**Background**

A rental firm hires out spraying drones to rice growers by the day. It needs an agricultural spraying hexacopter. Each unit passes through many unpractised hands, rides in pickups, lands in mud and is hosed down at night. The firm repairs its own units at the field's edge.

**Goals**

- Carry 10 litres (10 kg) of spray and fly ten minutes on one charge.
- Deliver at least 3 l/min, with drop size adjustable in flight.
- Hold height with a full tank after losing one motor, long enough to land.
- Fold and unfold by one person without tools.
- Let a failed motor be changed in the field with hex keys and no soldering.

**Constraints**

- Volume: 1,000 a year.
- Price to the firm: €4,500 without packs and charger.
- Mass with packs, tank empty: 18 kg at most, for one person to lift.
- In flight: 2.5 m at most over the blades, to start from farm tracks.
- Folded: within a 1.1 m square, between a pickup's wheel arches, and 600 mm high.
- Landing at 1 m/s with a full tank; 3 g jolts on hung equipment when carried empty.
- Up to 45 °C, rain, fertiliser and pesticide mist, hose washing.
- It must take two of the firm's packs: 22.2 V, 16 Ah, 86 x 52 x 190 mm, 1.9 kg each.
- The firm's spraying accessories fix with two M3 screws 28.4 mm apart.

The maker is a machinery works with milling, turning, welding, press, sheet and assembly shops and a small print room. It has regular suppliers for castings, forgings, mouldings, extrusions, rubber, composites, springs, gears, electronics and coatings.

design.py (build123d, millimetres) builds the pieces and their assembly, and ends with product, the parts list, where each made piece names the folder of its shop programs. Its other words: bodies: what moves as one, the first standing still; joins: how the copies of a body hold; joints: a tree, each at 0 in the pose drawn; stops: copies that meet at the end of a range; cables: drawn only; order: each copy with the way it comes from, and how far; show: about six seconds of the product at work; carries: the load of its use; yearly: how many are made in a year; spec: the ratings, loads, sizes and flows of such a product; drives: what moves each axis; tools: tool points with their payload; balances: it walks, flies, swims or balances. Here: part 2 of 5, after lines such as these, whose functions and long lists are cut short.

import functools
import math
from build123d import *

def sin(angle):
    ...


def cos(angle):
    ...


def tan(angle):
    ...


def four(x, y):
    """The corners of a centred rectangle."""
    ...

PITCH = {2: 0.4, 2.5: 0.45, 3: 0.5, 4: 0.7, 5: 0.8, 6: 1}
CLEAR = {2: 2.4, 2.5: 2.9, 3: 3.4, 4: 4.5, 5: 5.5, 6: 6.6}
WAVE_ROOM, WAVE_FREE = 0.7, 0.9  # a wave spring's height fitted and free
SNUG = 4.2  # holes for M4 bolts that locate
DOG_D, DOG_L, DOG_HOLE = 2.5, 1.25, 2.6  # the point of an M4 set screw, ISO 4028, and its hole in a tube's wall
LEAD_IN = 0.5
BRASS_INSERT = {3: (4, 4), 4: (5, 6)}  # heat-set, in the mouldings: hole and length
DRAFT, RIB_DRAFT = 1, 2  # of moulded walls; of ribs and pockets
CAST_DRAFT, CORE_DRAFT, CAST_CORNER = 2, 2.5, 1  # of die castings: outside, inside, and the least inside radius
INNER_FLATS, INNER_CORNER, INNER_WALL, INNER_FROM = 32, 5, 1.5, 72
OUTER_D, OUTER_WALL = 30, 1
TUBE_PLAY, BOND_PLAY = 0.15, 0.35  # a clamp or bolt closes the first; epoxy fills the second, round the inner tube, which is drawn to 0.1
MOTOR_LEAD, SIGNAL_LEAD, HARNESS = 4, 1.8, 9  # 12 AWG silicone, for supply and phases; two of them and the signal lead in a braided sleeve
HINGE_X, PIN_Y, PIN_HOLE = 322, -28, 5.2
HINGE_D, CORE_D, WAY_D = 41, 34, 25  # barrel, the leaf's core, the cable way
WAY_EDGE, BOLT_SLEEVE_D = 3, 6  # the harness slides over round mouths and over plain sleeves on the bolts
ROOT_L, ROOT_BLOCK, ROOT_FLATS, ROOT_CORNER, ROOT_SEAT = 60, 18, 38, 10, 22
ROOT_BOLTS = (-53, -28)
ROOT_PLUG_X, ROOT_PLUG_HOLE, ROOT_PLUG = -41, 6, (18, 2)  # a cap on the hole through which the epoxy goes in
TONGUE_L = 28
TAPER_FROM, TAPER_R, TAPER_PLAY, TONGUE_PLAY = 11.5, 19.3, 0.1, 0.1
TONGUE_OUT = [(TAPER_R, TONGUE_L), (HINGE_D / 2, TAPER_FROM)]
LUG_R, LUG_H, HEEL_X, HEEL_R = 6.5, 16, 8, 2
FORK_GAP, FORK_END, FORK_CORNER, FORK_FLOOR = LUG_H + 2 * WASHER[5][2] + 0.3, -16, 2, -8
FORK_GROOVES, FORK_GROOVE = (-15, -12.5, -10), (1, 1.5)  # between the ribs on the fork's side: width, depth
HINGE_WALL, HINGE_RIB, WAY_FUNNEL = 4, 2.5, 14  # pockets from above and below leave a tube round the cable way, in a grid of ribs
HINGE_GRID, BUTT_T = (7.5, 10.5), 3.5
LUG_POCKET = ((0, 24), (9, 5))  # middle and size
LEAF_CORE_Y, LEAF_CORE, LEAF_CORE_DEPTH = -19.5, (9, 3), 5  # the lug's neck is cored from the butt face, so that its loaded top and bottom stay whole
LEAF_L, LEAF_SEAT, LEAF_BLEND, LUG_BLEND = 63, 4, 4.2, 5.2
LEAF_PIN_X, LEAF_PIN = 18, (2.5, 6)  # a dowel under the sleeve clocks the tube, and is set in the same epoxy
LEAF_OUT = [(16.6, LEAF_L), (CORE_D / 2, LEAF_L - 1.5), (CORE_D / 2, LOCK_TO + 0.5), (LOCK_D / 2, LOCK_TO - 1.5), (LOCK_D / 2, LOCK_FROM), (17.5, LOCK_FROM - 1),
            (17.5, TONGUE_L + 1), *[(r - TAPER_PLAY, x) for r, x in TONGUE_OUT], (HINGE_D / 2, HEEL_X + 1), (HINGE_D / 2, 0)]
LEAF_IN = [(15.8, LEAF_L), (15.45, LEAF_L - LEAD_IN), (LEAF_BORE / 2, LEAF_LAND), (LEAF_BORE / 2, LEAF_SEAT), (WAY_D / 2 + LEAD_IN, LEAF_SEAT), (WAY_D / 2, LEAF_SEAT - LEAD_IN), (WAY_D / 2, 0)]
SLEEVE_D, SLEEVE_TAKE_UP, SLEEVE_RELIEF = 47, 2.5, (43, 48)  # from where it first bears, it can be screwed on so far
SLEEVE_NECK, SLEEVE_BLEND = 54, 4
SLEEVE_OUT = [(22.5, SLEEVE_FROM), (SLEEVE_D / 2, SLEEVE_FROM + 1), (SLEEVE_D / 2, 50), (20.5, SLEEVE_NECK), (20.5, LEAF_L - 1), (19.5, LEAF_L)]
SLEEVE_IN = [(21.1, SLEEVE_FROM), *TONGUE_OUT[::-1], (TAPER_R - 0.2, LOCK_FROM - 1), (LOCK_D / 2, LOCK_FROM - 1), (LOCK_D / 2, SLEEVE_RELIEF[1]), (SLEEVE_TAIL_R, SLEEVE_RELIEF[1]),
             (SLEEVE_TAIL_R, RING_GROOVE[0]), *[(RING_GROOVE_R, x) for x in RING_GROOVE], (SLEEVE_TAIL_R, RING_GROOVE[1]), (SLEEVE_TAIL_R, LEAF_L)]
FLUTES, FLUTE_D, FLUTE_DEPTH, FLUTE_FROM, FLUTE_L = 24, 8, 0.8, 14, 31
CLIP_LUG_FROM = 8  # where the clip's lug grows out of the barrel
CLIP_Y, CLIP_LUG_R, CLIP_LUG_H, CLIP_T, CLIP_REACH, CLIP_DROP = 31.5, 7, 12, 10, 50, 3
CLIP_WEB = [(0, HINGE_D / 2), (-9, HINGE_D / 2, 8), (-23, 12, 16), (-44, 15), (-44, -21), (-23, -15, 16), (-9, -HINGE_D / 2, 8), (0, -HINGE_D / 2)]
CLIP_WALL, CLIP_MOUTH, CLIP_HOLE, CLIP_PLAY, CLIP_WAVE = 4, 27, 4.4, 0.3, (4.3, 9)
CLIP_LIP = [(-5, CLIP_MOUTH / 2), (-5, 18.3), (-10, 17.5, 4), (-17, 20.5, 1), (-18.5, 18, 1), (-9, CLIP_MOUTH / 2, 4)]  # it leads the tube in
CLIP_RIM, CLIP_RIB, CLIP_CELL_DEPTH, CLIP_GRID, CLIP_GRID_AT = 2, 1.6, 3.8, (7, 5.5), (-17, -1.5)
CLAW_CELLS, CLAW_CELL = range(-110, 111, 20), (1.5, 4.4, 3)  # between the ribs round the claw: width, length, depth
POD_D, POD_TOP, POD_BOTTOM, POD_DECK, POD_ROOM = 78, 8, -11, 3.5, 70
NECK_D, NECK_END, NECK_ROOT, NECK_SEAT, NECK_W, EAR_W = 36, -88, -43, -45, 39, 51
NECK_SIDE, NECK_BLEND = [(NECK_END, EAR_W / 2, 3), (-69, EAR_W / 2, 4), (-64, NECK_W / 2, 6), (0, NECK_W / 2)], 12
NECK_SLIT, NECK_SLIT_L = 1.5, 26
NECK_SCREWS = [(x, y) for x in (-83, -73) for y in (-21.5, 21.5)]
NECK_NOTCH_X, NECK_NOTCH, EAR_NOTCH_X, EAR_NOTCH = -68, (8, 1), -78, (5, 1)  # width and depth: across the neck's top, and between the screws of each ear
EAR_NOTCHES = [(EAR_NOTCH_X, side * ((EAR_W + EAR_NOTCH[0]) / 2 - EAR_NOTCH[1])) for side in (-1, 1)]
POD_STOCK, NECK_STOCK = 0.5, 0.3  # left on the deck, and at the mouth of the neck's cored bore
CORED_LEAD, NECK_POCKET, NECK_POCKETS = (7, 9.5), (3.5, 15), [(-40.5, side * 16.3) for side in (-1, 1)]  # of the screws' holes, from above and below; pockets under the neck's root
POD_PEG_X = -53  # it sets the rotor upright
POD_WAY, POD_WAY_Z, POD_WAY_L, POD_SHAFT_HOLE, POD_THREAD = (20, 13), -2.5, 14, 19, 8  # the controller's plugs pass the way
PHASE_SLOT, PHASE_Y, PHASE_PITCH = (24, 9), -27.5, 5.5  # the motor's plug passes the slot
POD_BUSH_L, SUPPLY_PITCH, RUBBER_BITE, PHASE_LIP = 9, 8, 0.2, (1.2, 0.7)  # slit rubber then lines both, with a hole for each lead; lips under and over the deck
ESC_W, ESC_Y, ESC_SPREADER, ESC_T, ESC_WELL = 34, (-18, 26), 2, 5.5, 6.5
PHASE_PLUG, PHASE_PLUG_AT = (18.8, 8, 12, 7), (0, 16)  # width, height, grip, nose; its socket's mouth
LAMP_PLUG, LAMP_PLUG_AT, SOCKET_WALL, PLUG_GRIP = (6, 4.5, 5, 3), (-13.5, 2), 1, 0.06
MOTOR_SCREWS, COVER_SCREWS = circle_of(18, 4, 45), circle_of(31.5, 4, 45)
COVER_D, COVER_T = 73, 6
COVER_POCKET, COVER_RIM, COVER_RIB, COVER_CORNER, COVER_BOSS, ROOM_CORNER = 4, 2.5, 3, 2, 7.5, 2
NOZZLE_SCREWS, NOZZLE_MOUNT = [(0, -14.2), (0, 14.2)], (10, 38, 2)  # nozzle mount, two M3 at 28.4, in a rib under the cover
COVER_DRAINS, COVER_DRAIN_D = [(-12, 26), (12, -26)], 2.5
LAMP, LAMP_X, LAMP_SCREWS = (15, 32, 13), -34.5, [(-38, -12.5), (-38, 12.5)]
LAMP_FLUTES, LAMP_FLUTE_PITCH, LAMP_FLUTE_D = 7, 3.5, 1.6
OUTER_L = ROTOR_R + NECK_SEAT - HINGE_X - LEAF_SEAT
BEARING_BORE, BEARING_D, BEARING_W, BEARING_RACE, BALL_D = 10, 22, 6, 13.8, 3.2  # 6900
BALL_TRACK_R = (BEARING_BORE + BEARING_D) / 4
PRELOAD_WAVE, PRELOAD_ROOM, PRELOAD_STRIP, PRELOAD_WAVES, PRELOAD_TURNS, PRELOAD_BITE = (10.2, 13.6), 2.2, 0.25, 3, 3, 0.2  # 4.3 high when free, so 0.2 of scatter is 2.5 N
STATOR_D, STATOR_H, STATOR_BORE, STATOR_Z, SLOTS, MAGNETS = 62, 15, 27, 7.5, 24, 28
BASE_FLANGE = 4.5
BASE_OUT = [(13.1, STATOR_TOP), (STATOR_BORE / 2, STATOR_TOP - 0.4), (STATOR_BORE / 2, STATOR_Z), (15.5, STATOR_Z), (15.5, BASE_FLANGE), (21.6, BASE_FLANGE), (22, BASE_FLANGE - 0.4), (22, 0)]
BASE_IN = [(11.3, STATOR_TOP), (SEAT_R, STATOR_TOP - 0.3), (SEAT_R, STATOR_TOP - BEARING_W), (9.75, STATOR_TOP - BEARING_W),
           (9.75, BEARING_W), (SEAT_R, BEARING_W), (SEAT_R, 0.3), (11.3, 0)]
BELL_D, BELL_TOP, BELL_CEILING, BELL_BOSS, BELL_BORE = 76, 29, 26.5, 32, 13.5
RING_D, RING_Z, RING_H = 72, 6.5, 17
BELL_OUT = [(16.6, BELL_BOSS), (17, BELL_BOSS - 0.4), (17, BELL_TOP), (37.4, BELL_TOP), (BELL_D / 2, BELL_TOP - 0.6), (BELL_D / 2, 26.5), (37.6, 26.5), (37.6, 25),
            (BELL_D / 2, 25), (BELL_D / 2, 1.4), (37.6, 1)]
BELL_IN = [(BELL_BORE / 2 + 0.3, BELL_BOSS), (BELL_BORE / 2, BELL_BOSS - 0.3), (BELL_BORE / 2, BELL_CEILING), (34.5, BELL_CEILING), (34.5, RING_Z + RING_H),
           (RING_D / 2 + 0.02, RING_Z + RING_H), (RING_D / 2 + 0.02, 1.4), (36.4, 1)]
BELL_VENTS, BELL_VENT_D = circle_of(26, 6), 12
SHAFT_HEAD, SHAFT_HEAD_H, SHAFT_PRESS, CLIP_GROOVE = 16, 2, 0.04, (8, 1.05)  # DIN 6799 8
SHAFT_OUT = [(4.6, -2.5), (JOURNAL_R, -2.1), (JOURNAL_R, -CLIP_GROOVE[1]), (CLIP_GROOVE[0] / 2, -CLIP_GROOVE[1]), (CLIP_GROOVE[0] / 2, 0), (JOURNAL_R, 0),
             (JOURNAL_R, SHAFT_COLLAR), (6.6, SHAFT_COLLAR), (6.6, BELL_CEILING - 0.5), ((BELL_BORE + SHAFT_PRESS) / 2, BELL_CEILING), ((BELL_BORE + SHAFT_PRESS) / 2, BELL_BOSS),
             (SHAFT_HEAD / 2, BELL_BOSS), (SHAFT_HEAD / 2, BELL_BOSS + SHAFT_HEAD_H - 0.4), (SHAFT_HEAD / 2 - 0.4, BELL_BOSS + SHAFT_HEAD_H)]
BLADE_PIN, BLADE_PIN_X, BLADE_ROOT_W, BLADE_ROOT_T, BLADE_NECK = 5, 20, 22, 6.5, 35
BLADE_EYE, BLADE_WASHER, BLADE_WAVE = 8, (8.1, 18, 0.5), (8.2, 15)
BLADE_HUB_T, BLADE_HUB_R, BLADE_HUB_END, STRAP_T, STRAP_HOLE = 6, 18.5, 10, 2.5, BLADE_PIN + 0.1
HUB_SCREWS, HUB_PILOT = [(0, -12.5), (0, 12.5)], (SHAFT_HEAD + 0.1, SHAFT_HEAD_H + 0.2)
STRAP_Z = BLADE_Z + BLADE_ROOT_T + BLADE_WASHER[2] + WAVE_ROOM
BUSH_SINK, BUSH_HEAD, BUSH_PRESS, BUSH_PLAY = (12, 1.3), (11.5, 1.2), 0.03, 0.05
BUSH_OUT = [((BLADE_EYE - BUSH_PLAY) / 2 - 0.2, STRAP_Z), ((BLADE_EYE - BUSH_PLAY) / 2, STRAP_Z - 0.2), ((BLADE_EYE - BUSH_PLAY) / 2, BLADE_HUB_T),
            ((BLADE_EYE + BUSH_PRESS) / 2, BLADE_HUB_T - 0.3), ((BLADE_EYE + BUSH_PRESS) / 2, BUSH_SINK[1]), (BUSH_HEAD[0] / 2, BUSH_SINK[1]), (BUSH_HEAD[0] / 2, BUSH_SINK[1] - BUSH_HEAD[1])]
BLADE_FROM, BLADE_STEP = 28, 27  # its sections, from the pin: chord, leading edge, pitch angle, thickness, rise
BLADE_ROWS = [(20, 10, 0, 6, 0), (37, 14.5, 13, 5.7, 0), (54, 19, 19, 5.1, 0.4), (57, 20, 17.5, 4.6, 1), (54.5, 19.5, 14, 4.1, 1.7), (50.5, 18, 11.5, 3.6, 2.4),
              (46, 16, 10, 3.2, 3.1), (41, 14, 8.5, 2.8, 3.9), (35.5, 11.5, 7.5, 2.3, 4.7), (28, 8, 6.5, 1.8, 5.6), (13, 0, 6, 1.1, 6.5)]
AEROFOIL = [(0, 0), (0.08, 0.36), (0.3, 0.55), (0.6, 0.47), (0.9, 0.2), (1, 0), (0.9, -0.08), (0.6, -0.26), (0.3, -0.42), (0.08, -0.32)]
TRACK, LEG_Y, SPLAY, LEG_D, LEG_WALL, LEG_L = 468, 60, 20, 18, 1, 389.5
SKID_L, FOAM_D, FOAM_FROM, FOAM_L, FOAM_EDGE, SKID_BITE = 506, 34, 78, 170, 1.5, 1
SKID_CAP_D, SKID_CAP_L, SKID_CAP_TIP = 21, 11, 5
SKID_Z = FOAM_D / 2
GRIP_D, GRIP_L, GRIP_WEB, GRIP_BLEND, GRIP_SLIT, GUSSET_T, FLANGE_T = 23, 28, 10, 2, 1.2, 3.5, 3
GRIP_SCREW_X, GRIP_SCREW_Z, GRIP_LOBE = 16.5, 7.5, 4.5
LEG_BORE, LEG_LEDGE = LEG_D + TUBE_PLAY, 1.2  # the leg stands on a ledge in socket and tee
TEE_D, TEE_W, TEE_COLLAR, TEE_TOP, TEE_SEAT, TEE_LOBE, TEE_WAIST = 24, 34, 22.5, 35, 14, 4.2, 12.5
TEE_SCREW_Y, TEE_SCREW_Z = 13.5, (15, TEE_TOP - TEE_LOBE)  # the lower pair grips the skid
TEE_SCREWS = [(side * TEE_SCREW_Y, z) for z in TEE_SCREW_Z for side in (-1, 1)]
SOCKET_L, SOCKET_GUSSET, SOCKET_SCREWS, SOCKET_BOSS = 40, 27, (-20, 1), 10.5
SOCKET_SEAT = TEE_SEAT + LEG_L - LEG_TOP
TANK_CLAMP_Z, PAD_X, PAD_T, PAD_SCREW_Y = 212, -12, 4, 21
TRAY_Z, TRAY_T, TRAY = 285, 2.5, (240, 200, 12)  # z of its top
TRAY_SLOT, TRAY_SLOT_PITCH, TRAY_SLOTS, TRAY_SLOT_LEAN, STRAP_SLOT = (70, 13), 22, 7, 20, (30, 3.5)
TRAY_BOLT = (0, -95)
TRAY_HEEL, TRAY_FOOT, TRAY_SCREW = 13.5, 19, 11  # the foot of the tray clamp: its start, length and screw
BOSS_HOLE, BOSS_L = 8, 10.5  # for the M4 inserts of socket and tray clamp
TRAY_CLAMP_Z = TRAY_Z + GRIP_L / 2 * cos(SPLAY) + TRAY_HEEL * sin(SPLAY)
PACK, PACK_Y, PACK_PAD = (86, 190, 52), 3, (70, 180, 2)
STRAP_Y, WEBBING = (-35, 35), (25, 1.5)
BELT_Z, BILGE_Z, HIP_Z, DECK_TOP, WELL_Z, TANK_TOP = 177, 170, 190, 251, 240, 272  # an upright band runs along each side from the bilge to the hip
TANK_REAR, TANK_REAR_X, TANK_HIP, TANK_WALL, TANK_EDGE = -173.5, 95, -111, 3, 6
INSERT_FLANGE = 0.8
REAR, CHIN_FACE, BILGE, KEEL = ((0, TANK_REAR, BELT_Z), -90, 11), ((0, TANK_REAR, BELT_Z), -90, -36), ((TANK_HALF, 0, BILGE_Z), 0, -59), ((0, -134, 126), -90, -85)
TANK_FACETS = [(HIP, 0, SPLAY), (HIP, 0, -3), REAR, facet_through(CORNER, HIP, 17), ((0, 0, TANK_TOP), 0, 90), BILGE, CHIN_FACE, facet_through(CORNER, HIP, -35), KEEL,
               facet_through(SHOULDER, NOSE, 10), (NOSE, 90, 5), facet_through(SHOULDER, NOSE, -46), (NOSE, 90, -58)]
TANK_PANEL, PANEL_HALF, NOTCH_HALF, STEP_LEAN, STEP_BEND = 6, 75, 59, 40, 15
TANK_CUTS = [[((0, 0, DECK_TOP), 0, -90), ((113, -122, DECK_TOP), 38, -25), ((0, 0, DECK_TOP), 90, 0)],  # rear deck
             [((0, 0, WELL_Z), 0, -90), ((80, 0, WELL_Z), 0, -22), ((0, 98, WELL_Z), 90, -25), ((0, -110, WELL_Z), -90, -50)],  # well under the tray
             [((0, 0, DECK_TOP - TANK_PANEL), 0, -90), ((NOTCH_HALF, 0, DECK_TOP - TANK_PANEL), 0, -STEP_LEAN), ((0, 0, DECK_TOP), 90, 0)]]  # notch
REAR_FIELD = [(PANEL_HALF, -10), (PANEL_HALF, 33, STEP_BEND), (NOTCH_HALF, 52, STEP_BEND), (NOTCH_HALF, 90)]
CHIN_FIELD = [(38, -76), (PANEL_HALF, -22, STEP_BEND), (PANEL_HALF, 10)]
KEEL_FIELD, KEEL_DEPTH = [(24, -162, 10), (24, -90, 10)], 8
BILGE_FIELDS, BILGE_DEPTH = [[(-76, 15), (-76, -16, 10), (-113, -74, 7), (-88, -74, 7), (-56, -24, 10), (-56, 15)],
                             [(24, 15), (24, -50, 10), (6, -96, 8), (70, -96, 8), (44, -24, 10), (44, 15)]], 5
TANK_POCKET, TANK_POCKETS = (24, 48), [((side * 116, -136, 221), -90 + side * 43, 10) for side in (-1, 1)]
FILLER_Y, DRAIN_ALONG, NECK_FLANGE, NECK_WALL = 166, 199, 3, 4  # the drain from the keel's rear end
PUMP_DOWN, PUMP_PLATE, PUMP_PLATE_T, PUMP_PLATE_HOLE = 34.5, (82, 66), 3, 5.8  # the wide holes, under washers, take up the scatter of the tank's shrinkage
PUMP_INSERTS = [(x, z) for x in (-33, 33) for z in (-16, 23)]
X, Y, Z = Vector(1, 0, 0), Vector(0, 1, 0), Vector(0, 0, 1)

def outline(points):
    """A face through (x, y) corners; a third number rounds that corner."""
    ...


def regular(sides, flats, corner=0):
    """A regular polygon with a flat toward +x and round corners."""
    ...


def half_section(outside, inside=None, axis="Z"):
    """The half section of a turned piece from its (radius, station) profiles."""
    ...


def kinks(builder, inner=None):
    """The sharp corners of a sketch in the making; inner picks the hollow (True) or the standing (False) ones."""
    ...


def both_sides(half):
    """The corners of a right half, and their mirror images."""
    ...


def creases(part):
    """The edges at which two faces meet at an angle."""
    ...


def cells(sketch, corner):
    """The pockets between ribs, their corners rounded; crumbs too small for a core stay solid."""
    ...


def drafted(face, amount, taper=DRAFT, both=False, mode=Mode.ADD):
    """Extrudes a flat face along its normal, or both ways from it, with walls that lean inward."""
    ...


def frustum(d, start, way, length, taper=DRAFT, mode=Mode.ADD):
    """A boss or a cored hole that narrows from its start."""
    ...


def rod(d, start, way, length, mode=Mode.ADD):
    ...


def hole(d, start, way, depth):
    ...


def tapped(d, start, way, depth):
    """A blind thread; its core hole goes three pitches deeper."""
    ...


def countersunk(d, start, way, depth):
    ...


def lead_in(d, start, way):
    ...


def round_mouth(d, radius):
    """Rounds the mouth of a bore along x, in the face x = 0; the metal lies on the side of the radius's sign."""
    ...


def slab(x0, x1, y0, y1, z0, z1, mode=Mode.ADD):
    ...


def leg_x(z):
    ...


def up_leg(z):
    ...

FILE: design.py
def make_outer_tube():
    with BuildPart() as tube:
        rod(OUTER_D, (0, 0, 0), X, OUTER_L)
        hole(OUTER_D - 2 * OUTER_WALL, (0, 0, 0), X, OUTER_L)
        hole(DOG_HOLE, (LEAF_PIN_X - LEAF_SEAT, 0, 0), -Y, OUTER_D)
        hole(DOG_HOLE, (OUTER_L + POD_PEG_X - NECK_SEAT, 0, 0), Y, OUTER_D)
    return tube.part


def hinge_cores(faces, top):
    """The pockets from below and from above, down to a web in the middle."""
    cores = [drafted(Pos(0, 0, -top) * face, top - HINGE_WALL / 2, mode=Mode.PRIVATE) for face in faces]
    return cores + [core.mirror(Plane.XY) for core in cores]


def pocket_plan(middle, size):
    return Pos(*middle) * outline([(*p, 1) for p in four(size[0] / 2, size[1] / 2)])


def fork_gap(end):
    """The room between the fork's cheeks up to that x; behind its floor it goes on as a pocket."""
    def room(x, side):
        corners = [(side, -FORK_GAP / 2), (FORK_END, -FORK_GAP / 2, FORK_CORNER), (FORK_END, FORK_GAP / 2, FORK_CORNER), (side, FORK_GAP / 2)]
        return Solid.extrude(Plane.YZ.offset(x) * outline(corners), X * (end - x))
    return room(FORK_FLOOR, PIN_Y - 2 * LUG_R) + room(BUTT_T - ROOT_BLOCK, PIN_Y - LUG_R + HINGE_WALL)


def make_hinge_root():
    """Socket for the inner tube, ribbed fork for the pin, tongue for the sleeve and lug for the clip."""
    half, outer, inner, groove = HINGE_D / 2, PIN_Y - LUG_R, PIN_Y + LUG_R, FORK_GROOVE[0] / 2
    with BuildSketch() as grid:
        add(outline([(HINGE_RIB - ROOT_BLOCK, outer + HINGE_WALL), (-BUTT_T, outer + HINGE_WALL), (-BUTT_T, half + HINGE_RIB), (HINGE_RIB - ROOT_BLOCK, half + HINGE_RIB)]))
        with Locations((HINGE_RIB / 2 - ROOT_BLOCK + HINGE_GRID[0], 0)):
            Rectangle(HINGE_RIB, 2 * HINGE_D, mode=Mode.SUBTRACT)
        with GridLocations(0, HINGE_GRID[1], 1, 3):
            Rectangle(HINGE_D, HINGE_RIB, mode=Mode.SUBTRACT)
        with Locations((0, -2 * HINGE_GRID[1])):
            Rectangle(HINGE_D, HINGE_RIB, mode=Mode.SUBTRACT)
        with Locations((0, PIN_Y)):
            Rectangle(2 * LUG_R - 2, 2 * LUG_R, mode=Mode.SUBTRACT)
    with BuildPart() as cores:
        add(hinge_cores(cells(grid.sketch, 0.8), half))
        rod(WAY_D + 2 * HINGE_WALL, (0, 0, 0), -X, ROOT_BLOCK, Mode.SUBTRACT)
        slab(-ROOT_BLOCK, 0, outer, FORK_END + HINGE_RIB, -FORK_GAP / 2 - HINGE_RIB, FORK_GAP / 2 + HINGE_RIB, Mode.SUBTRACT)
    with BuildPart() as lug:
        with BuildSketch(Plane.YZ) as section:
            Circle(half)
            Rectangle(CLIP_Y + CLIP_LUG_R, CLIP_LUG_H, align=(Align.MIN, Align.CENTER))
            fillet(kinks(section, inner=True), LUG_BLEND)
        extrude(amount=CLIP_LUG_R, both=True)
        end = CLIP_Y + CLIP_LUG_R
        drafted(outline(both_sides([(CLIP_LUG_R, CLIP_LUG_FROM), (CLIP_LUG_R, end, CLIP_LUG_R)])), half, both=True, mode=Mode.INTERSECT)
        add(hinge_cores([pocket_plan(*LUG_POCKET)], CLIP_LUG_H), mode=Mode.SUBTRACT)
    with BuildPart() as root:
        revolve(half_section([*TONGUE_OUT, (half, -ROOT_BLOCK), (ROOT_FLATS / 2 - 1, -ROOT_BLOCK - 1.5)], axis="X"), Axis.X)
        add(lug.part)
        hole(CORE_D + 2 * TONGUE_PLAY, (0, 0, 0), X, TONGUE_L)
        slab(0, TONGUE_L, -half, 0, -half, half, Mode.SUBTRACT)
        drafted(outline([(-ROOT_BLOCK, 0), (-ROOT_BLOCK, outer, HEEL_R), (LUG_R, outer, LUG_R), (LUG_R, inner, LUG_R - 1), (0, inner), (0, 0)]), half, both=True)
        add(fork_gap(LUG_R), mode=Mode.SUBTRACT)
        for x in FORK_GROOVES:
            drafted(Pos(x, outer) * outline(four(groove, FORK_GROOVE[1])), half, -DRAFT / 2, True, Mode.SUBTRACT)
        add(cores.part, mode=Mode.SUBTRACT)
        with BuildSketch(Plane.YZ.offset(-ROOT_L)):
            add(regular(8, ROOT_FLATS, ROOT_CORNER))
        extrude(amount=ROOT_L - ROOT_BLOCK + 1)
        with BuildSketch(Plane.YZ.offset(-ROOT_L)):
            add(regular(8, INNER_FLATS + BOND_PLAY, INNER_CORNER))
        extrude(amount=ROOT_L - ROOT_SEAT, mode=Mode.SUBTRACT)
        chamfer(root.faces().sort_by(Axis.X)[0].inner_wires()[0].edges(), LEAD_IN)
        revolve(half_section([(INNER_FLATS / 2 - INNER_WALL, -ROOT_SEAT), (WAY_D / 2, WAY_FUNNEL - ROOT_SEAT), (WAY_D / 2, 0)], axis="X"), Axis.X, mode=Mode.SUBTRACT)
        round_mouth(WAY_D, -WAY_EDGE)
        hole(ROOT_PLUG_HOLE, (ROOT_PLUG_X, 0, 0), Z, half)
        for side in (-1, 1):
            frustum(PIN_HOLE, (0, PIN_Y, side * FORK_GAP / 2), side * Z, half, -DRAFT, Mode.SUBTRACT)
        hole(SNUG, (0, CLIP_Y, -half), Z, HINGE_D)
        for x in ROOT_BOLTS:
            hole(SNUG, (x, -half, 0), Y, HINGE_D)
    return root.part


def leaf_moulding():
    """Carries the outer tube and the sleeve's thread; of its taper the half opposite the root's tongue is left, as a land with two shoulders."""
    outer, inner = PIN_Y - LUG_R, PIN_Y + LUG_R
    with BuildPart() as lug:
        with BuildSketch(Plane.YZ.offset(-LUG_R)) as neck:
            Circle(HINGE_D / 2)
            Rectangle(-outer, LUG_H, align=(Align.MAX, Align.CENTER))
            fillet(kinks(neck, inner=True), LEAF_BLEND)
            Circle(HINGE_D / 2 - 1, mode=Mode.SUBTRACT)
        extrude(amount=LUG_R + HEEL_X)
        plan = outline([(0, 0), (0, inner), (-LUG_R, inner, HEEL_R), (-LUG_R, outer, LUG_R), (LUG_R, outer, LUG_R), (LUG_R, inner - HEEL_R, HEEL_R), (HEEL_X, inner + HEEL_R), (HEEL_X, 0)])
        drafted(plan, HINGE_D / 2, DRAFT / 2, True, Mode.INTERSECT)
    with BuildPart() as leaf:
        revolve(half_section(LEAF_OUT, LEAF_IN, "X"), Axis.X)
        add(lug.part)
        with BuildSketch(Plane.YZ):
            Circle(HINGE_D / 2 + 1)
            Circle(CORE_D / 2, mode=Mode.SUBTRACT)
            with Locations((-TONGUE_PLAY, 0)):
                Rectangle(HINGE_D, 2 * HINGE_D, align=(Align.MAX, Align.CENTER), mode=Mode.SUBTRACT)
        extrude(amount=TONGUE_L + 1, mode=Mode.SUBTRACT)
        with BuildSketch(Plane.YZ), Locations((LEAF_CORE_Y, 0)):
            SlotOverall(*LEAF_CORE, rotation=90)
        extrude(amount=LEAF_CORE_DEPTH, taper=DRAFT, mode=Mode.SUBTRACT)
        hole(PIN_HOLE, (0, PIN_Y, -LUG_H), Z, 2 * LUG_H)
        lead_in(PIN_HOLE, (0, PIN_Y, LUG_H / 2), -Z)
        round_mouth(WAY_D, WAY_EDGE)
    return leaf.part


def make_hinge_leaf():
    with BuildPart() as leaf:
        add(leaf_moulding())
        hole(DOG_HOLE, (LEAF_PIN_X, 0, 0), -Y, HINGE_D)
    return leaf.part


def make_lock_sleeve():
    with BuildPart() as sleeve:
        revolve(half_section(SLEEVE_OUT, SLEEVE_IN, "X"), Axis.X)
        fillet(sleeve.edges().filter_by(GeomType.CIRCLE).filter_by_position(Axis.X, SLEEVE_NECK, SLEEVE_NECK), SLEEVE_BLEND)
        with BuildSketch(Plane.YZ.offset(FLUTE_FROM)):
            with PolarLocations((SLEEVE_D + FLUTE_D) / 2 - FLUTE_DEPTH, FLUTES, 180 / FLUTES):
                Circle(FLUTE_D / 2)
        extrude(amount=FLUTE_L, mode=Mode.SUBTRACT)
    return sleeve.part


def make_arm_clip():
    """A ribbed claw that swings out and snaps over the next arm's folded tube."""
    half, claw, sides = HINGE_D / 2, (-CLIP_REACH, -CLIP_DROP), (Plane.XZ.offset(CLIP_T / 2), Plane.XZ.offset(-CLIP_T / 2))
    with BuildSketch() as profile:
        add(outline(CLIP_WEB))
        with Locations(claw):
            Circle(OUTER_D / 2 + CLIP_WALL)
            with Locations((CLIP_LIP[0][0] - 1, 0)):
                Rectangle(OUTER_D, HINGE_D, align=(Align.MAX, Align.CENTER), mode=Mode.SUBTRACT)
            for side in (-1, 1):
                add(outline([(x, side * z, *radius) for x, z, *radius in CLIP_LIP]))
            Circle(OUTER_D / 2 + 0.1, mode=Mode.SUBTRACT)
            Rectangle(OUTER_D, CLIP_MOUTH, align=(Align.MAX, Align.CENTER), mode=Mode.SUBTRACT)
    with BuildSketch() as pockets:
        add(outline(CLIP_WEB))
        offset(amount=-CLIP_RIM)
        with Locations(claw):
            Circle(OUTER_D / 2 + CLIP_WALL, mode=Mode.SUBTRACT)
        Rectangle(CLIP_T, HINGE_D, mode=Mode.SUBTRACT)
        Rectangle(2 * (CLIP_LUG_R + CLIP_PLAY + CLIP_RIM), CLIP_LUG_H + 2 * (WAVE_ROOM + CLIP_RIM), mode=Mode.SUBTRACT)
        with Locations(CLIP_GRID_AT):
            with GridLocations(CLIP_GRID[0], 0, 5, 1, align=(Align.MAX, Align.CENTER)):
                Rectangle(CLIP_RIB, 2 * HINGE_D, mode=Mode.SUBTRACT)
            with GridLocations(0, CLIP_GRID[1], 1, 4):
                Rectangle(2 * CLIP_REACH, CLIP_RIB, mode=Mode.SUBTRACT)
    with BuildPart() as clip:
        drafted(Plane.XZ * profile.face(), CLIP_T / 2, both=True)
        rod(CLIP_T, (0, 0, -half), Z, HINGE_D)
        drafted(Plane.XZ * Pos(0, WAVE_ROOM / 2) * outline(four(CLIP_LUG_R + CLIP_PLAY, (CLIP_LUG_H + WAVE_ROOM) / 2)), CLIP_T, -DRAFT / 2, True, Mode.SUBTRACT)
        cores = [drafted(sides[1] * cell, CLIP_CELL_DEPTH, RIB_DRAFT, mode=Mode.PRIVATE) for cell in cells(pockets.sketch, 0.6)]
        add(cores + [core.mirror(Plane.XZ) for core in cores], mode=Mode.SUBTRACT)
        with BuildSketch(*sides):
            with Locations(claw), Locations(*[Rot(0, 0, turn) * Pos((OUTER_D + CLIP_WALL) / 2, 0) for turn in CLAW_CELLS]):
                Rectangle(*CLAW_CELL[:2])
        extrude(amount=CLAW_CELL[2], both=True, mode=Mode.SUBTRACT)
        hole(CLIP_HOLE, (0, 0, -half), Z, HINGE_D)
    return clip.part


def pod_casting():
    """A cup for the motor's controller on a neck for the tube, parted through the tube's axis."""
    ceiling, top = POD_TOP - POD_DECK, POD_TOP + POD_STOCK
    with BuildSketch() as plan:
        Circle(POD_D / 2)
        add(outline(NECK_SIDE + [(x, -y, *radius) for x, y, *radius in NECK_SIDE[::-1]]))
        fillet(kinks(plan, inner=True), NECK_BLEND)
    with BuildSketch() as room:
        Circle(POD_ROOM / 2)
        with Locations(*COVER_SCREWS):
            Circle(COVER_BOSS / 2, mode=Mode.SUBTRACT)
        fillet(kinks(room), ROOM_CORNER)
    with BuildPart() as core:
        drafted(Pos(0, 0, ceiling) * -room.face(), ceiling - POD_BOTTOM + 1, -CORE_DRAFT)
        fillet(core.edges().group_by(Axis.Z)[-1], CAST_CORNER)
    with BuildSketch() as cable_way, Locations((0, POD_WAY_Z)):
        SlotOverall(*[size - 2 * NECK_STOCK for size in POD_WAY])
    with BuildPart() as neck:
        with BuildSketch(Plane.YZ.offset(NECK_END)) as section:
            Circle(NECK_D / 2)
            with Locations((0, (POD_TOP + POD_BOTTOM) / 2)):
                Rectangle(NECK_W - 1, POD_TOP - POD_BOTTOM)
            fillet(kinks(section, inner=True), POD_DECK)
        extrude(amount=NECK_ROOT - NECK_END)
        drafted(outline([(NECK_END, -EAR_W), (NECK_ROOT, -EAR_W), (NECK_ROOT, EAR_W), (NECK_END, EAR_W)]), NECK_D / 2, CAST_DRAFT, True, Mode.INTERSECT)
    with BuildPart() as pod:
        drafted(plan.face(), -POD_BOTTOM, CAST_DRAFT, both=True)
        split(bisect_by=Plane.XY.offset(POD_TOP), keep=Keep.BOTTOM)
        frustum(POD_D - 2 * POD_TOP * tan(CAST_DRAFT), (0, 0, POD_TOP), Z, top - POD_TOP, CAST_DRAFT)
        add(neck.part)
        add(core.part, mode=Mode.SUBTRACT)
        frustum(OUTER_D + TUBE_PLAY - 2 * NECK_STOCK, (NECK_END, 0, 0), X, NECK_SEAT - NECK_END - POD_STOCK, DRAFT, Mode.SUBTRACT)
        drafted(Plane.YZ.offset(NECK_SEAT - 1) * cable_way.face(), POD_WAY_L, CORE_DRAFT, mode=Mode.SUBTRACT)
        slab(NECK_NOTCH_X - NECK_NOTCH[0] / 2, NECK_NOTCH_X + NECK_NOTCH[0] / 2, -NECK_D, NECK_D, NECK_D / 2 - NECK_NOTCH[1], NECK_D, Mode.SUBTRACT)
        for x, y in EAR_NOTCHES:
            for side in (-1, 1):
                frustum(EAR_NOTCH[0], (x, y, 0), side * Z, -POD_BOTTOM, -CAST_DRAFT, Mode.SUBTRACT)
        frustum(POD_SHAFT_HOLE, (0, 0, ceiling), Z, top - ceiling, -2 * CORE_DRAFT, Mode.SUBTRACT)
        for x, y in NECK_SCREWS:
            frustum(CLEAR[3] - 0.1, (x, y, POD_TOP), -Z, CORED_LEAD[0], CORE_DRAFT, Mode.SUBTRACT)
        for x, y in NECK_SCREWS + COVER_SCREWS:
            frustum(3 - PITCH[3], (x, y, POD_BOTTOM), Z, CORED_LEAD[1], CORE_DRAFT, Mode.SUBTRACT)
        for x, y in NECK_POCKETS:
            frustum(NECK_POCKET[0], (x, y, POD_BOTTOM), Z, NECK_POCKET[1], CORE_DRAFT, Mode.SUBTRACT)
    return pod.part

def make_motor_pod():
    """Deck, tube seat and cable way are milled; the neck is slit to grip the tube."""
    with BuildPart() as pod:
        add(pod_casting())
        hole(POD_D, (0, 0, POD_TOP), Z, POD_STOCK)
        hole(OUTER_D + TUBE_PLAY, (NECK_END, 0, 0), X, NECK_SEAT - NECK_END)
        lead_in(OUTER_D + TUBE_PLAY, (NECK_END, 0, 0), X)
        with BuildSketch(Plane.YZ.offset(NECK_SEAT)), Locations((0, POD_WAY_Z)):
            SlotOverall(*POD_WAY)
        extrude(amount=POD_WAY_L, mode=Mode.SUBTRACT)
        with BuildSketch(Plane.XY.offset(POD_TOP)), Locations((0, PHASE_Y)):
            SlotOverall(*PHASE_SLOT)
        extrude(amount=-POD_DECK, mode=Mode.SUBTRACT)
        slab(NECK_END, NECK_END + NECK_SLIT_L, -EAR_W, EAR_W, -NECK_SLIT / 2, NECK_SLIT / 2, Mode.SUBTRACT)
        hole(4, (POD_PEG_X, 0, 0), Y, NECK_W)
        for x, y in NECK_SCREWS:
            hole(CLEAR[3], (x, y, 0), Z, NECK_D)
            hole(3, (x, y, 0), -Z, NECK_D)
        for x, y in MOTOR_SCREWS:
            hole(CLEAR[3], (x, y, POD_TOP), -Z, POD_DECK)
        for spots, d in ((COVER_SCREWS, 3), (LAMP_SCREWS, 2.5)):
            for x, y in spots:
                tapped(d, (x, y, POD_BOTTOM), Z, POD_THREAD)
    return pod.part


def cover_casting():
    """Its middle rib takes the nozzle's screws; z = 0 against the pod."""
    edge = LAMP_X + LAMP[0] / 2 + 0.3
    with BuildSketch() as plan:
        Circle(COVER_D / 2)
        with Locations((edge, 0)):
            RectangleRounded(COVER_D, LAMP[1] + 0.6, COVER_CORNER, align=(Align.MAX, Align.CENTER), mode=Mode.SUBTRACT)
    with BuildSketch() as pockets:
        Circle(COVER_D / 2 - COVER_RIM)
        with Locations(*NOZZLE_SCREWS):
            Circle(COVER_BOSS / 2, mode=Mode.SUBTRACT)
        Rectangle(COVER_RIB, COVER_D, mode=Mode.SUBTRACT)
        with Locations((edge + 2, 0)):
            Rectangle(COVER_D, COVER_D, align=(Align.MAX, Align.CENTER), mode=Mode.SUBTRACT)
        with Locations(*COVER_SCREWS):
            Circle(COVER_BOSS / 2, mode=Mode.SUBTRACT)
        fillet(kinks(pockets), COVER_CORNER)
    with BuildPart() as cover:
        drafted(-plan.face(), COVER_T, CAST_DRAFT)
        for pocket in pockets.faces():
            drafted(-pocket if pocket.normal_at().Z > 0 else pocket, COVER_POCKET, 2 * CORE_DRAFT, mode=Mode.SUBTRACT)
        fillet(cover.edges().filter_by_position(Axis.Z, -COVER_POCKET - 0.01, -COVER_POCKET + 0.01), CAST_CORNER)
        drafted(Pos(0, 0, -COVER_T) * -outline([(*p, 4) for p in four(NOZZLE_MOUNT[0] / 2, NOZZLE_MOUNT[1] / 2)]), NOZZLE_MOUNT[2], 2 * CAST_DRAFT)
        for x, y in NOZZLE_SCREWS:
            frustum(3 - PITCH[3], (x, y, 0), -Z, COVER_T, CORE_DRAFT, Mode.SUBTRACT)
    return cover.part


def make_pod_cover():
    with BuildPart() as cover:
        add(cover_casting())
        for spots, d in ((COVER_SCREWS, CLEAR[3]), (NOZZLE_SCREWS, 3), (COVER_DRAINS, COVER_DRAIN_D)):
            for x, y in spots:
                hole(d, (x, y, 0), -Z, COVER_T + NOZZLE_MOUNT[2])
    return cover.part


# ---------------------------------------------------------------- motors and propellers

def make_motor_base():
    with BuildPart() as base:
        revolve(half_section(BASE_OUT, BASE_IN), Axis.Z)
        for x, y in MOTOR_SCREWS:
            hole(3, (x, y, 0), Z, BASE_FLANGE)
    return base.part


def make_motor_bell():
    with BuildPart() as bell:
        revolve(half_section(BELL_OUT, BELL_IN), Axis.Z)
        for spots, d in ((BELL_VENTS, BELL_VENT_D), (HUB_SCREWS, 4)):
            for x, y in spots:
                hole(d, (x, y, BELL_CEILING), Z, BELL_BOSS - BELL_CEILING)
    return bell.part


def make_motor_shaft():
    with BuildPart() as shaft:
        revolve(half_section(SHAFT_OUT), Axis.Z)
    return shaft.part


def make_stator():
    """A laminated star with a coil on each tooth."""
    with BuildPart() as stator:
        with BuildSketch():
            Circle(STATOR_D / 2)
            Circle(STATOR_D / 2 - 1.4, mode=Mode.SUBTRACT)
            with PolarLocations(STATOR_D / 2, SLOTS, 180 / SLOTS):
                Rectangle(6, 1.8, mode=Mode.SUBTRACT)
            with PolarLocations(23, SLOTS):
                Rectangle(14, 2.6)
            Circle(17.5)
            Circle(STATOR_BORE / 2 + 0.02, mode=Mode.SUBTRACT)
        extrude(amount=STATOR_H)
        with BuildSketch(Plane.XY.offset(-2)):
            with PolarLocations(0, SLOTS):
                Polygon((18.2, -2.1), (29, -3.3), (29, 3.3), (18.2, 2.1), align=None)
        extrude(amount=STATOR_H + 4)
    return stator.part


def make_magnet_ring():
    with BuildPart() as ring:
        with BuildSketch():
            Circle(RING_D / 2)
            Circle(RING_D / 2 - 2, mode=Mode.SUBTRACT)
            with PolarLocations(STATOR_D / 2 + 0.4, MAGNETS):
                Rectangle(3, 5.8, align=(Align.MIN, Align.CENTER))
        extrude(amount=RING_H)
    return ring.part


def make_bearing_inner_ring():
    with BuildPart() as ring:
        add(make_ring(BEARING_BORE, BEARING_RACE, BEARING_W))
        with Locations((0, 0, BEARING_W / 2)):
            Torus(BALL_TRACK_R, BALL_D / 2 + 0.02, mode=Mode.SUBTRACT)
    return ring.part


def make_bearing_outer_ring():
    """With its seals, which stand back from the faces, and its balls as one ring"""
    race, seal = BEARING_RACE / 2 + 0.05, BEARING_D / 2 - 1.9
    with BuildPart() as ring:
        revolve(half_section([(BEARING_D / 2, 0), (BEARING_D / 2, BEARING_W)],
                             [(seal, 0), (seal, 0.3), (race, 0.3), (race, BEARING_W - 0.3), (seal, BEARING_W - 0.3), (seal, BEARING_W)]), Axis.Z)
        with Locations((0, 0, BEARING_W / 2)):
            Torus(BALL_TRACK_R, BALL_D / 2)
    return ring.part


def make_preload_spring():
    """Its top is drawn a little into the shaft's collar, and its turns as closed rings, crest to crest"""
    (bore, outside), span, steps, shared = PRELOAD_WAVE, 360 / PRELOAD_WAVES, 6, PRELOAD_STRIP / 5
    pitch = (PRELOAD_ROOM + PRELOAD_BITE - shared) / PRELOAD_TURNS
    rise = pitch + shared - PRELOAD_STRIP
    strip = Plane.XZ * outline([(bore / 2, 0), (outside / 2, 0), (outside / 2, PRELOAD_STRIP), (bore / 2, PRELOAD_STRIP)])
    wave = Solid.make_loft([(Rot(0, 0, span * k / steps) * Pos(0, 0, rise * sin(180 * k / steps) ** 2) * strip).outer_wire() for k in range(steps + 1)], ruled=True)
    with BuildPart() as spring:
        for turn in range(PRELOAD_TURNS):
            with Locations((0, 0, turn * pitch)), PolarLocations(0, PRELOAD_WAVES, turn * span / 2):
                add(wave)
    return spring.part


def make_shaft_clip():
    with BuildPart() as clip:
        with BuildSketch():
            Circle(CLIP_GROOVE[0])
            Circle(CLIP_GROOVE[0] / 2, mode=Mode.SUBTRACT)
            Rectangle(CLIP_GROOVE[0], 6.5, align=(Align.MIN, Align.CENTER), mode=Mode.SUBTRACT)
        extrude(amount=1)
    return clip.part


def keyed(wide, high):
    """Across a plug: round on one side and square on the other, so that it goes in one way only."""
    return outline([(x, y, high * (0.45 if x > 0 else 0.2)) for x, y in four(wide / 2, high / 2)])


def socket_seat(size, at):
    """The mouth of a socket under the motor's controller; z points out of it."""
    return Pos(*at, -ESC_T - size[1] / 2) * Rot(90, 0, 0)


PHASE_SEAT, LAMP_SEAT = socket_seat(PHASE_PLUG, PHASE_PLUG_AT), socket_seat(LAMP_PLUG, LAMP_PLUG_AT)


def make_motor_controller():
    """A board potted under a heat spreader, which lies on the deck with paste; below are its capacitors and the sockets for motor and lamp."""
    with BuildPart() as board:
        slab(-ESC_W / 2, ESC_W / 2, *ESC_Y, -ESC_T, 0)
        for x, y in MOTOR_SCREWS:
            hole(CLEAR[3], (x, y, 0), -Z, ESC_T)
            hole(ESC_WELL, (x, y, -ESC_SPREADER), -Z, ESC_T)
        for y in (-4.5, 4.5):
            rod(7, (13.3, y, -ESC_T), -Z, 7)
        for seat, (wide, high, grip_l, nose) in ((PHASE_SEAT, PHASE_PLUG), (LAMP_SEAT, LAMP_PLUG)):
            with Locations(seat):
                Box(wide, high, nose + 2 * SOCKET_WALL, align=(Align.CENTER, Align.CENTER, Align.MAX))
            extrude(seat * keyed(wide - 2 * SOCKET_WALL, high - 2 * SOCKET_WALL), amount=-nose, mode=Mode.SUBTRACT)
    return board.part


def make_lead_plug(wide, high, grip_l, nose):
    """It goes into a socket of the motor's controller; z = 0 on its shoulder."""
    with BuildPart() as plug:
        extrude(keyed(wide, high - 0.4), amount=grip_l)
        extrude(keyed(wide - 2 * SOCKET_WALL + PLUG_GRIP, high - 2 * SOCKET_WALL + PLUG_GRIP), amount=-nose)
    return plug.part


def make_cable_bush():
    with BuildPart() as bush:
        with BuildSketch():
            SlotOverall(*[size + 2 * RUBBER_BITE for size in POD_WAY])
            Circle(SIGNAL_LEAD / 2, mode=Mode.SUBTRACT)
            with GridLocations(SUPPLY_PITCH, 0, 2, 1):
                Circle(MOTOR_LEAD / 2, mode=Mode.SUBTRACT)
        extrude(amount=POD_BUSH_L)
    return bush.part


def make_phase_grommet():
    """z = 0 under the pod's deck."""
    under, over = PHASE_LIP
    with BuildPart() as grommet:
        for grow, start, high in ((under, 0, -under), (0, 0, POD_DECK), (over, POD_DECK, over)):
            with BuildSketch(Plane.XY.offset(start)):
                SlotOverall(*[size + 2 * grow for size in PHASE_SLOT])
                with GridLocations(PHASE_PITCH, 0, 3, 1):
                    Circle(MOTOR_LEAD / 2, mode=Mode.SUBTRACT)
            extrude(amount=high)
    return grommet.part


def make_pod_lamp():
    with BuildPart() as lamp:
        with BuildSketch():
            RectangleRounded(*LAMP[:2], COVER_CORNER)
        extrude(amount=-LAMP[2])
        fillet(lamp.edges().group_by(Axis.Z)[0], 2.5)
        with Locations((2.5, 0, 0.6 - LAMP[2])), GridLocations(0, 5.5, 1, 5):
            Sphere(2.2)
        with Locations((-LAMP[0] / 2 - 0.2, 0, -1)), GridLocations(0, LAMP_FLUTE_PITCH, 1, LAMP_FLUTES):
            Cylinder(LAMP_FLUTE_D / 2, LAMP[2], align=(Align.CENTER, Align.CENTER, Align.MAX), mode=Mode.SUBTRACT)
        for x, y in LAMP_SCREWS:
            hole(CLEAR[2.5], (x - LAMP_X, y, 0), -Z, LAMP[2])
            hole(5, (x - LAMP_X, y, -4), -Z, LAMP[2])
    return lamp.part


def lozenge(middle, end):
    """Two ends round the blade pins, joined by tangents to a wider middle."""
    lean = math.degrees(math.asin((middle - end) / BLADE_PIN_X))
    with BuildSketch() as shape:
        Circle(middle)
        with PolarLocations(0, 2):
            with Locations((BLADE_PIN_X, 0)):
                Circle(end)
            flank = [(middle * sin(lean), middle * cos(lean)), (BLADE_PIN_X + end * sin(lean), end * cos(lean))]
            Polygon(*[(x, -y) for x, y in flank], *flank[::-1], align=None)
    return shape.sketch


def make_blade_hub():
    with BuildPart() as hub:
        extrude(lozenge(BLADE_HUB_R, BLADE_HUB_END), amount=BLADE_HUB_T)
        hole(HUB_PILOT[0], (0, 0, 0), Z, HUB_PILOT[1])
        lead_in(HUB_PILOT[0], (0, 0, 0), Z)
        for x in (-BLADE_PIN_X, BLADE_PIN_X):
            hole(BLADE_EYE, (x, 0, 0), Z, BLADE_HUB_T)
            hole(BUSH_SINK[0], (x, 0, 0), Z, BUSH_SINK[1])
            lead_in(BLADE_EYE, (x, 0, BUSH_SINK[1]), Z)
        for x, y in HUB_SCREWS:
            countersunk(4, (x, y, BLADE_HUB_T), -Z, BLADE_HUB_T)
    return hub.part


def make_blade_bush():
    with BuildPart() as bush:
        revolve(half_section(BUSH_OUT), Axis.Z)
        hole(BLADE_PIN, (0, 0, 0), Z, STRAP_Z)
    return bush.part


def make_blade_strap():
    with BuildPart() as strap:
        with BuildSketch():
            add(lozenge(BLADE_HUB_END + 3, BLADE_HUB_END))
            with Locations((-BLADE_PIN_X, 0), (BLADE_PIN_X, 0)):
                Circle(STRAP_HOLE / 2, mode=Mode.SUBTRACT)
        extrude(amount=STRAP_T)
    return strap.part


def blade(hand):
    """A blade along +x from its pin; hand 1 turns anticlockwise seen from above."""
    sections = []
    for k, (chord, nose, pitch, thick, rise) in enumerate(BLADE_ROWS):
        x, spots = BLADE_FROM + k * BLADE_STEP, [(nose - s * chord, t * thick) for s, t in AEROFOIL]
        points = [(x, hand * (y * cos(pitch) - z * sin(pitch)), BLADE_ROOT_T / 2 + rise + y * sin(pitch) + z * cos(pitch)) for y, z in spots]
        sections.append(Wire([Edge.make_spline(points, periodic=True, parameters=list(range(len(points) + 1)))]))
    with BuildPart() as part:
        with BuildSketch():
            add(outline([(-BLADE_ROOT_W / 2, -BLADE_ROOT_W / 2, BLADE_ROOT_W / 2), (BLADE_NECK, -BLADE_ROOT_W / 2), (BLADE_NECK, BLADE_ROOT_W / 2), (-BLADE_ROOT_W / 2, BLADE_ROOT_W / 2, BLADE_ROOT_W / 2)]))
        extrude(amount=BLADE_ROOT_T)
        add(Solid.make_loft(sections))
        hole(BLADE_EYE, (0, 0, 0), Z, BLADE_ROOT_T)
    return part.part


def make_blade_ccw():
    return blade(1)


def make_blade_cw():
    return blade(-1)


# ---------------------------------------------------------------- legs, skids and tray

def grip_section(pad=False):
    """Across a leg fitting: the collar, its ears, and inboard the tank's pad."""
    with BuildSketch() as section:
        Circle(GRIP_D / 2)
        Rectangle(GRIP_SCREW_X + GRIP_LOBE, GRIP_WEB, align=(Align.MIN, Align.CENTER))
        if pad:
            add(outline([(PAD_X, 0), (PAD_X + 1.5, -3), (PAD_X + PAD_T, -3), (PAD_X + PAD_T, PAD_SCREW_Y + 8), (PAD_X, PAD_SCREW_Y + 8)]))
        fillet([v for v in kinks(section, inner=True) if v.X > 0 or v.Y > 0], GRIP_BLEND)
    return section.sketch


def ear_edge(z):
    """The side view of two screw lobes about that height, from below."""
    tip, low, high = GRIP_SCREW_X + GRIP_LOBE, GRIP_SCREW_Z - GRIP_LOBE, GRIP_SCREW_Z + GRIP_LOBE
    return [(GRIP_D / 2 + 2, z - GRIP_L / 2), (tip, z - high, 4), (tip, z - low, 3), (GRIP_SCREW_X - 1, z - low + 0.5, 2.2),
            (GRIP_SCREW_X - 1, z + low - 0.5, 2.2), (tip, z + low, 3), (tip, z + high, 4), (GRIP_D / 2 + 2, z + GRIP_L / 2)]


def side_view(corners, half, mode=Mode.ADD):
    """A profile in a leg's (x, z), drafted both ways from its middle."""
    drafted(Plane.XZ * outline(corners), half, both=True, mode=mode)


def slit(start, end, x0, x1, past=0):
    """A clamp's slit, in the plane y = 0; it narrows from its start, by which the mould's blade leaves."""
    start += math.copysign(past, start - end)
    mouth = GRIP_SLIT / 2 + abs(end - start) * tan(DRAFT / 2)
    return Solid.extrude(Plane.YZ.offset(x0) * outline([(-mouth, start), (mouth, start), (GRIP_SLIT / 2, end), (-GRIP_SLIT / 2, end)]), X * (x1 - x0))


def pinch(start, way):
    """Across a clamp's ears, from the screw's head: a clearance hole, then the seat of an insert."""
    hole(CLEAR[3], start, way, GRIP_WEB / 2)
    hole(BRASS_INSERT[3][0], Vector(start) + way * GRIP_WEB, -way, GRIP_WEB / 2)


def grip(z, mouth, seat, slit_to):
    """Bores a leg fitting from its mouth to the leg's seat, slits its ears and gives them their screws."""
    way = Z if seat > mouth else -Z
    hole(LEG_BORE, (0, 0, mouth), way, abs(seat - mouth))
    lead_in(LEG_BORE, (0, 0, mouth), way)
    add(slit(mouth, slit_to, LEG_D / 3, GRIP_D), mode=Mode.SUBTRACT)
    for side in (-1, 1):
        pinch((GRIP_SCREW_X, GRIP_WEB / 2, z + side * GRIP_SCREW_Z), -Y)


def level(run, rise=0, start=(0, 0)):
    """A step along the floor and upward, in a leg's (x, z)."""
    return (start[0] + run * cos(SPLAY) + rise * sin(SPLAY), start[1] - run * sin(SPLAY) + rise * cos(SPLAY))


def insert_boss(seat):
    """A boss for an M4 insert, under the seat's face."""
    with BuildPart(mode=Mode.PRIVATE) as boss:
        rod(GRIP_WEB, (0, 0, 0), -Z, BOSS_L)
        fillet(boss.edges().sort_by(Axis.Z)[0], FLANGE_T)
    add(seat * boss.part)


SOCKET_EARS, SOCKET_SLIT = GRIP_L / 2 - SOCKET_L, SOCKET_SEAT + FLANGE_T
TRAY_HOLE = level(-TRAY_SCREW, start=(-TRAY_HEEL, -GRIP_L / 2))
# The faces that lie against the hub and the tray, as a leg sees them; z points out of the fitting
SOCKET_FACE, TRAY_SEAT = Rot(0, SPLAY, 0), Pos(TRAY_HOLE[0], 0, TRAY_HOLE[1]) * Rot(0, SPLAY + 180, 0)
SOCKET_SEATS = [SOCKET_FACE * Pos(run, 0, 0) for run in SOCKET_SCREWS]


def make_leg_socket():
    """Its top lies flat under the hub; the origin is where the leg's axis meets it."""
    back, top = GRIP_D / 2 + 2, Plane(SOCKET_FACE)
    with BuildPart() as hollow:  # above the leg's end, round the boss of the outer screw
        frustum(LEG_BORE - 2 * LEG_LEDGE, (0, 0, SOCKET_SEAT), Z, SOCKET_L / 2)
        split(bisect_by=top.offset(-FLANGE_T), keep=Keep.BOTTOM)
        frustum(SOCKET_BOSS, (0, 0, 0), -Z, BOSS_L, mode=Mode.SUBTRACT)
    with BuildPart() as socket:
        extrude(grip_section(), amount=SOCKET_L, both=True)
        side_view([*ear_edge(SOCKET_EARS)[:-1], (back, SOCKET_EARS + GRIP_L / 2, 3), (back, GRIP_L), (-back, GRIP_L), (-back, -SOCKET_L)], GRIP_D, Mode.INTERSECT)
        side_view([(-LEG_D / 2, GRIP_L), level(-SOCKET_GUSSET, 5), (*level(-SOCKET_GUSSET, -10), 4), (-GRIP_D / 2, -SOCKET_L + 1), (-LEG_D / 2, -SOCKET_L + 1)], GUSSET_T / 2)
        side_view([level(-LEG_D / 2, 5), level(-SOCKET_GUSSET, 5), level(-SOCKET_GUSSET, -FLANGE_T), level(-LEG_D / 2, -FLANGE_T)], GRIP_WEB / 2 + 2)
        insert_boss(SOCKET_SEATS[0])
        split(bisect_by=top, keep=Keep.BOTTOM)
        add(hollow.part, mode=Mode.SUBTRACT)
        grip(SOCKET_EARS, -SOCKET_L, SOCKET_SEAT, SOCKET_SLIT)
        with Locations(*SOCKET_SEATS):
            hole(BRASS_INSERT[4][0], (0, 0, 0), -Z, BOSS_HOLE)
    return socket.part


def make_tray_clamp():
    heel, back = (-TRAY_HEEL, -GRIP_L / 2), GRIP_D / 2 + 2
    with BuildPart() as foot:
        side_view([(-LEG_D / 2, GRIP_L / 2 - 1), (-GRIP_D / 2, GRIP_L / 2 - 1), (*level(-TRAY_FOOT, 10, heel), 4), level(-TRAY_FOOT, -5, heel), (-LEG_D / 2, -GRIP_L)], GUSSET_T / 2)
        side_view([level(4, FLANGE_T, heel), level(-TRAY_FOOT, FLANGE_T, heel), level(-TRAY_FOOT, -5, heel), level(4, -5, heel)], GRIP_WEB / 2 + 1)
        insert_boss(TRAY_SEAT)
        split(bisect_by=Plane(TRAY_SEAT), keep=Keep.BOTTOM)
        split(bisect_by=Plane.XY.offset(-GRIP_L / 2))
    with BuildPart() as clamp:
        extrude(grip_section(), amount=GRIP_L / 2, both=True)
        side_view([*ear_edge(0), (-back, GRIP_L / 2), (-back, -GRIP_L / 2)], GRIP_D, Mode.INTERSECT)
        add(foot.part)
        grip(0, GRIP_L / 2, -GRIP_L / 2, -GRIP_L / 2)
        with Locations(TRAY_SEAT):
            hole(BRASS_INSERT[4][0], (0, 0, 0), -Z, BOSS_HOLE)
    return clamp.part


def make_tank_clamp():
    with BuildPart() as clamp:
        extrude(grip_section(pad=True), amount=GRIP_L / 2, both=True)
        side_view([*ear_edge(0), (2 * PAD_X, GRIP_L / 2), (2 * PAD_X, -GRIP_L / 2)], 2 * GRIP_D, Mode.INTERSECT)
        grip(0, GRIP_L / 2, -GRIP_L / 2, -GRIP_L / 2)
        hole(CLEAR[6], (PAD_X, PAD_SCREW_Y, 0), X, 2 * PAD_T)
    return clamp.part


def make_skid_tee():
    """It wraps round the skid, and is slit from there up through the leg's collar; the origin is on the skid's axis."""
    edge, (low, high) = TEE_SCREW_Y + TEE_LOBE, TEE_SCREW_Z
    web = [(TEE_W / 2, 0), (edge, low + TEE_LOBE - 1, TEE_LOBE), (TEE_WAIST, low + TEE_LOBE + 1.5, 2), (TEE_WAIST, high - TEE_LOBE - 1, 2), (edge, high - TEE_LOBE + 0.5, 3.5), (edge, TEE_TOP, TEE_LOBE)]
    with BuildPart() as tee:
        rod(TEE_D, (0, -TEE_W / 2, 0), Y, TEE_W)
        rod(TEE_COLLAR, (0, 0, 0), Z, TEE_TOP)
        drafted(Plane.YZ * outline(both_sides(web)), GRIP_WEB / 2, both=True)
        hole(LEG_BORE, (0, -TEE_W, 0), Y, 2 * TEE_W)
        hole(LEG_BORE, (0, 0, TEE_TOP), -Z, TEE_TOP - TEE_SEAT)
        lead_in(LEG_BORE, (0, 0, TEE_TOP), -Z)
        frustum(LEG_BORE - 2 * LEG_LEDGE, (0, 0, TEE_SEAT), -Z, TEE_SEAT, mode=Mode.SUBTRACT)
        add(Rot(0, 0, 90) * slit(TEE_TOP, LEG_D / 3, -TEE_W, TEE_W), mode=Mode.SUBTRACT)
        for y, z in TEE_SCREWS:
            pinch((GRIP_WEB / 2, y, z), -X)
    return tee.part


def make_leg():
    return make_ring(LEG_D - 2 * LEG_WALL, LEG_D, LEG_L)


def make_skid():
    with BuildPart() as skid:
        rod(LEG_D, (0, -SKID_L / 2, 0), Y, SKID_L)
        hole(LEG_D - 2 * LEG_WALL, (0, -SKID_L / 2, 0), Y, SKID_L)
    return skid.part


def make_skid_sleeve():
    with BuildPart() as sleeve:
        add(make_ring(LEG_D - SKID_BITE, FOAM_D, FOAM_L))
        fillet(sleeve.edges().filter_by(GeomType.CIRCLE).group_by(Edge.length)[-1], FOAM_EDGE)
    return sleeve.part


def make_skid_cap():
    deep = SKID_L / 2 - FOAM_FROM - FOAM_L
    with BuildPart() as cap:
        rod(SKID_CAP_D, (0, 0, 0), Z, SKID_CAP_L - 1)
        fillet(cap.edges().sort_by(Axis.Z)[-1], SKID_CAP_L - deep - 1)
        rod(SKID_CAP_TIP, (0, 0, 0), Z, SKID_CAP_L)
        hole(LEG_D - SKID_BITE, (0, 0, 0), Z, deep)
    return cap.part


TRAY_SCREWS = four(leg_x(TRAY_CLAMP_Z) + TRAY_HOLE[0] * cos(SPLAY) - TRAY_HOLE[1] * sin(SPLAY), LEG_Y)


def make_battery_tray():
    with BuildPart() as tray:
        with BuildSketch():
            RectangleRounded(*TRAY)
            for side in (-1, 1):
                with Locations((side * PACK[0] / 2, 0)), GridLocations(0, TRAY_SLOT_PITCH, 1, TRAY_SLOTS):
                    SlotOverall(*TRAY_SLOT, rotation=side * TRAY_SLOT_LEAN, mode=Mode.SUBTRACT)
            with Locations(*[(side * (PACK[0] + WEBBING[1]), y) for side in (-1, 1) for y in STRAP_Y]):
                SlotOverall(*STRAP_SLOT, rotation=90, mode=Mode.SUBTRACT)
            with Locations(*TRAY_SCREWS, TRAY_BOLT):
                Circle(CLEAR[4] / 2, mode=Mode.SUBTRACT)
        extrude(amount=TRAY_T)
    return tray.part


def make_pack_pad():
    with BuildPart() as pad:
        with BuildSketch():
            RectangleRounded(*PACK_PAD[:2], 8)
        extrude(amount=PACK_PAD[2])
    return pad.part


# ---------------------------------------------------------------- tank and pump

def facet(point, heading, rise):
    return Plane(point, x_dir=(-sin(heading), cos(heading), 0), z_dir=(cos(heading) * cos(rise), sin(heading) * cos(rise), sin(rise)))


def faceted(facets):
    """What lies behind all these facets and their mirror images."""
    with BuildPart() as body:
        with Locations((0, 0, BELT_Z)):
            Box(900, 900, 600)
        for (x, y, z), heading, rise in facets:
            split(bisect_by=facet((x, y, z), heading, rise), keep=Keep.BOTTOM)
            if x:
                split(bisect_by=facet((-x, y, z), 180 - heading, rise), keep=Keep.BOTTOM)
    return body.part


def sunk(face, corners, depth):
    """What a field of that floor takes out of a facet; its walls lean outward."""
    return drafted(facet(*face).offset(-depth) * outline(corners), 2 * depth, -STEP_LEAN, mode=Mode.PRIVATE)


@functools.cache
def tank_skin(wall=0):
    """The tank as it leaves the mould, still shut; with a wall, the room inside it."""
    grooves = [sunk(BILGE, field, BILGE_DEPTH) for field in BILGE_FIELDS]
    grooves += [groove.mirror(Plane.YZ) for groove in grooves]
    with BuildPart() as pocket:  # in each rear corner; it runs out upward
        with BuildSketch():
            RectangleRounded(*TANK_POCKET, 6)
        extrude(amount=10, taper=-50)
        fillet(pocket.edges().group_by(Axis.Z)[0], TANK_EDGE)
        if wall:
            offset(amount=wall)
    with BuildPart() as skin:
        add(faceted(TANK_FACETS))
        for cut in TANK_CUTS:
            add(faceted(cut), mode=Mode.SUBTRACT)
        for face, field, depth in ((REAR, REAR_FIELD, TANK_PANEL), (CHIN_FACE, CHIN_FIELD, TANK_PANEL), (KEEL, KEEL_FIELD, KEEL_DEPTH)):
            add(sunk(face, both_sides(field), depth), mode=Mode.SUBTRACT)
        add(grooves, mode=Mode.SUBTRACT)
        fillet(creases(skin.part), TANK_EDGE)
        if wall:
            offset(amount=-wall)
        with Locations(*[facet(*floor) for floor in TANK_POCKETS]):
            add(pocket.part, mode=Mode.SUBTRACT)
    return skin.part


CHIN = facet(*CHIN_FACE).location * Pos(0, -PUMP_DOWN, -TANK_PANEL) * Rot(-90, 0, 0)
LEGS = [Rot(0, 0, side) * Pos(TRACK / 2, y, SKID_Z) * Rot(0, -SPLAY, 0) for side in (0, 180) for y in (-LEG_Y, LEG_Y)]
TANK_CLAMPS = [leg * Pos(0, 0, up_leg(TANK_CLAMP_Z)) * Rot(180 * (k // 2), 0, 0) for k, leg in enumerate(LEGS)]  # all pads point forward, round the load's middle
# The seats of the tank's necks and inserts, z out of the tank
FILLER_SEAT, DRAIN_SEAT = Pos(0, FILLER_Y, TANK_TOP), facet(*KEEL).location * Pos(0, -DRAIN_ALONG, 0)
TANK_SEATS = [clamp * Pos(PAD_X - INSERT_FLANGE, PAD_SCREW_Y, 0) * Rot(0, 90, 0) for clamp in TANK_CLAMPS]
PUMP_SEATS = [CHIN * Pos(x, 0, z) * Rot(90, 0, 0) for x, z in PUMP_INSERTS]
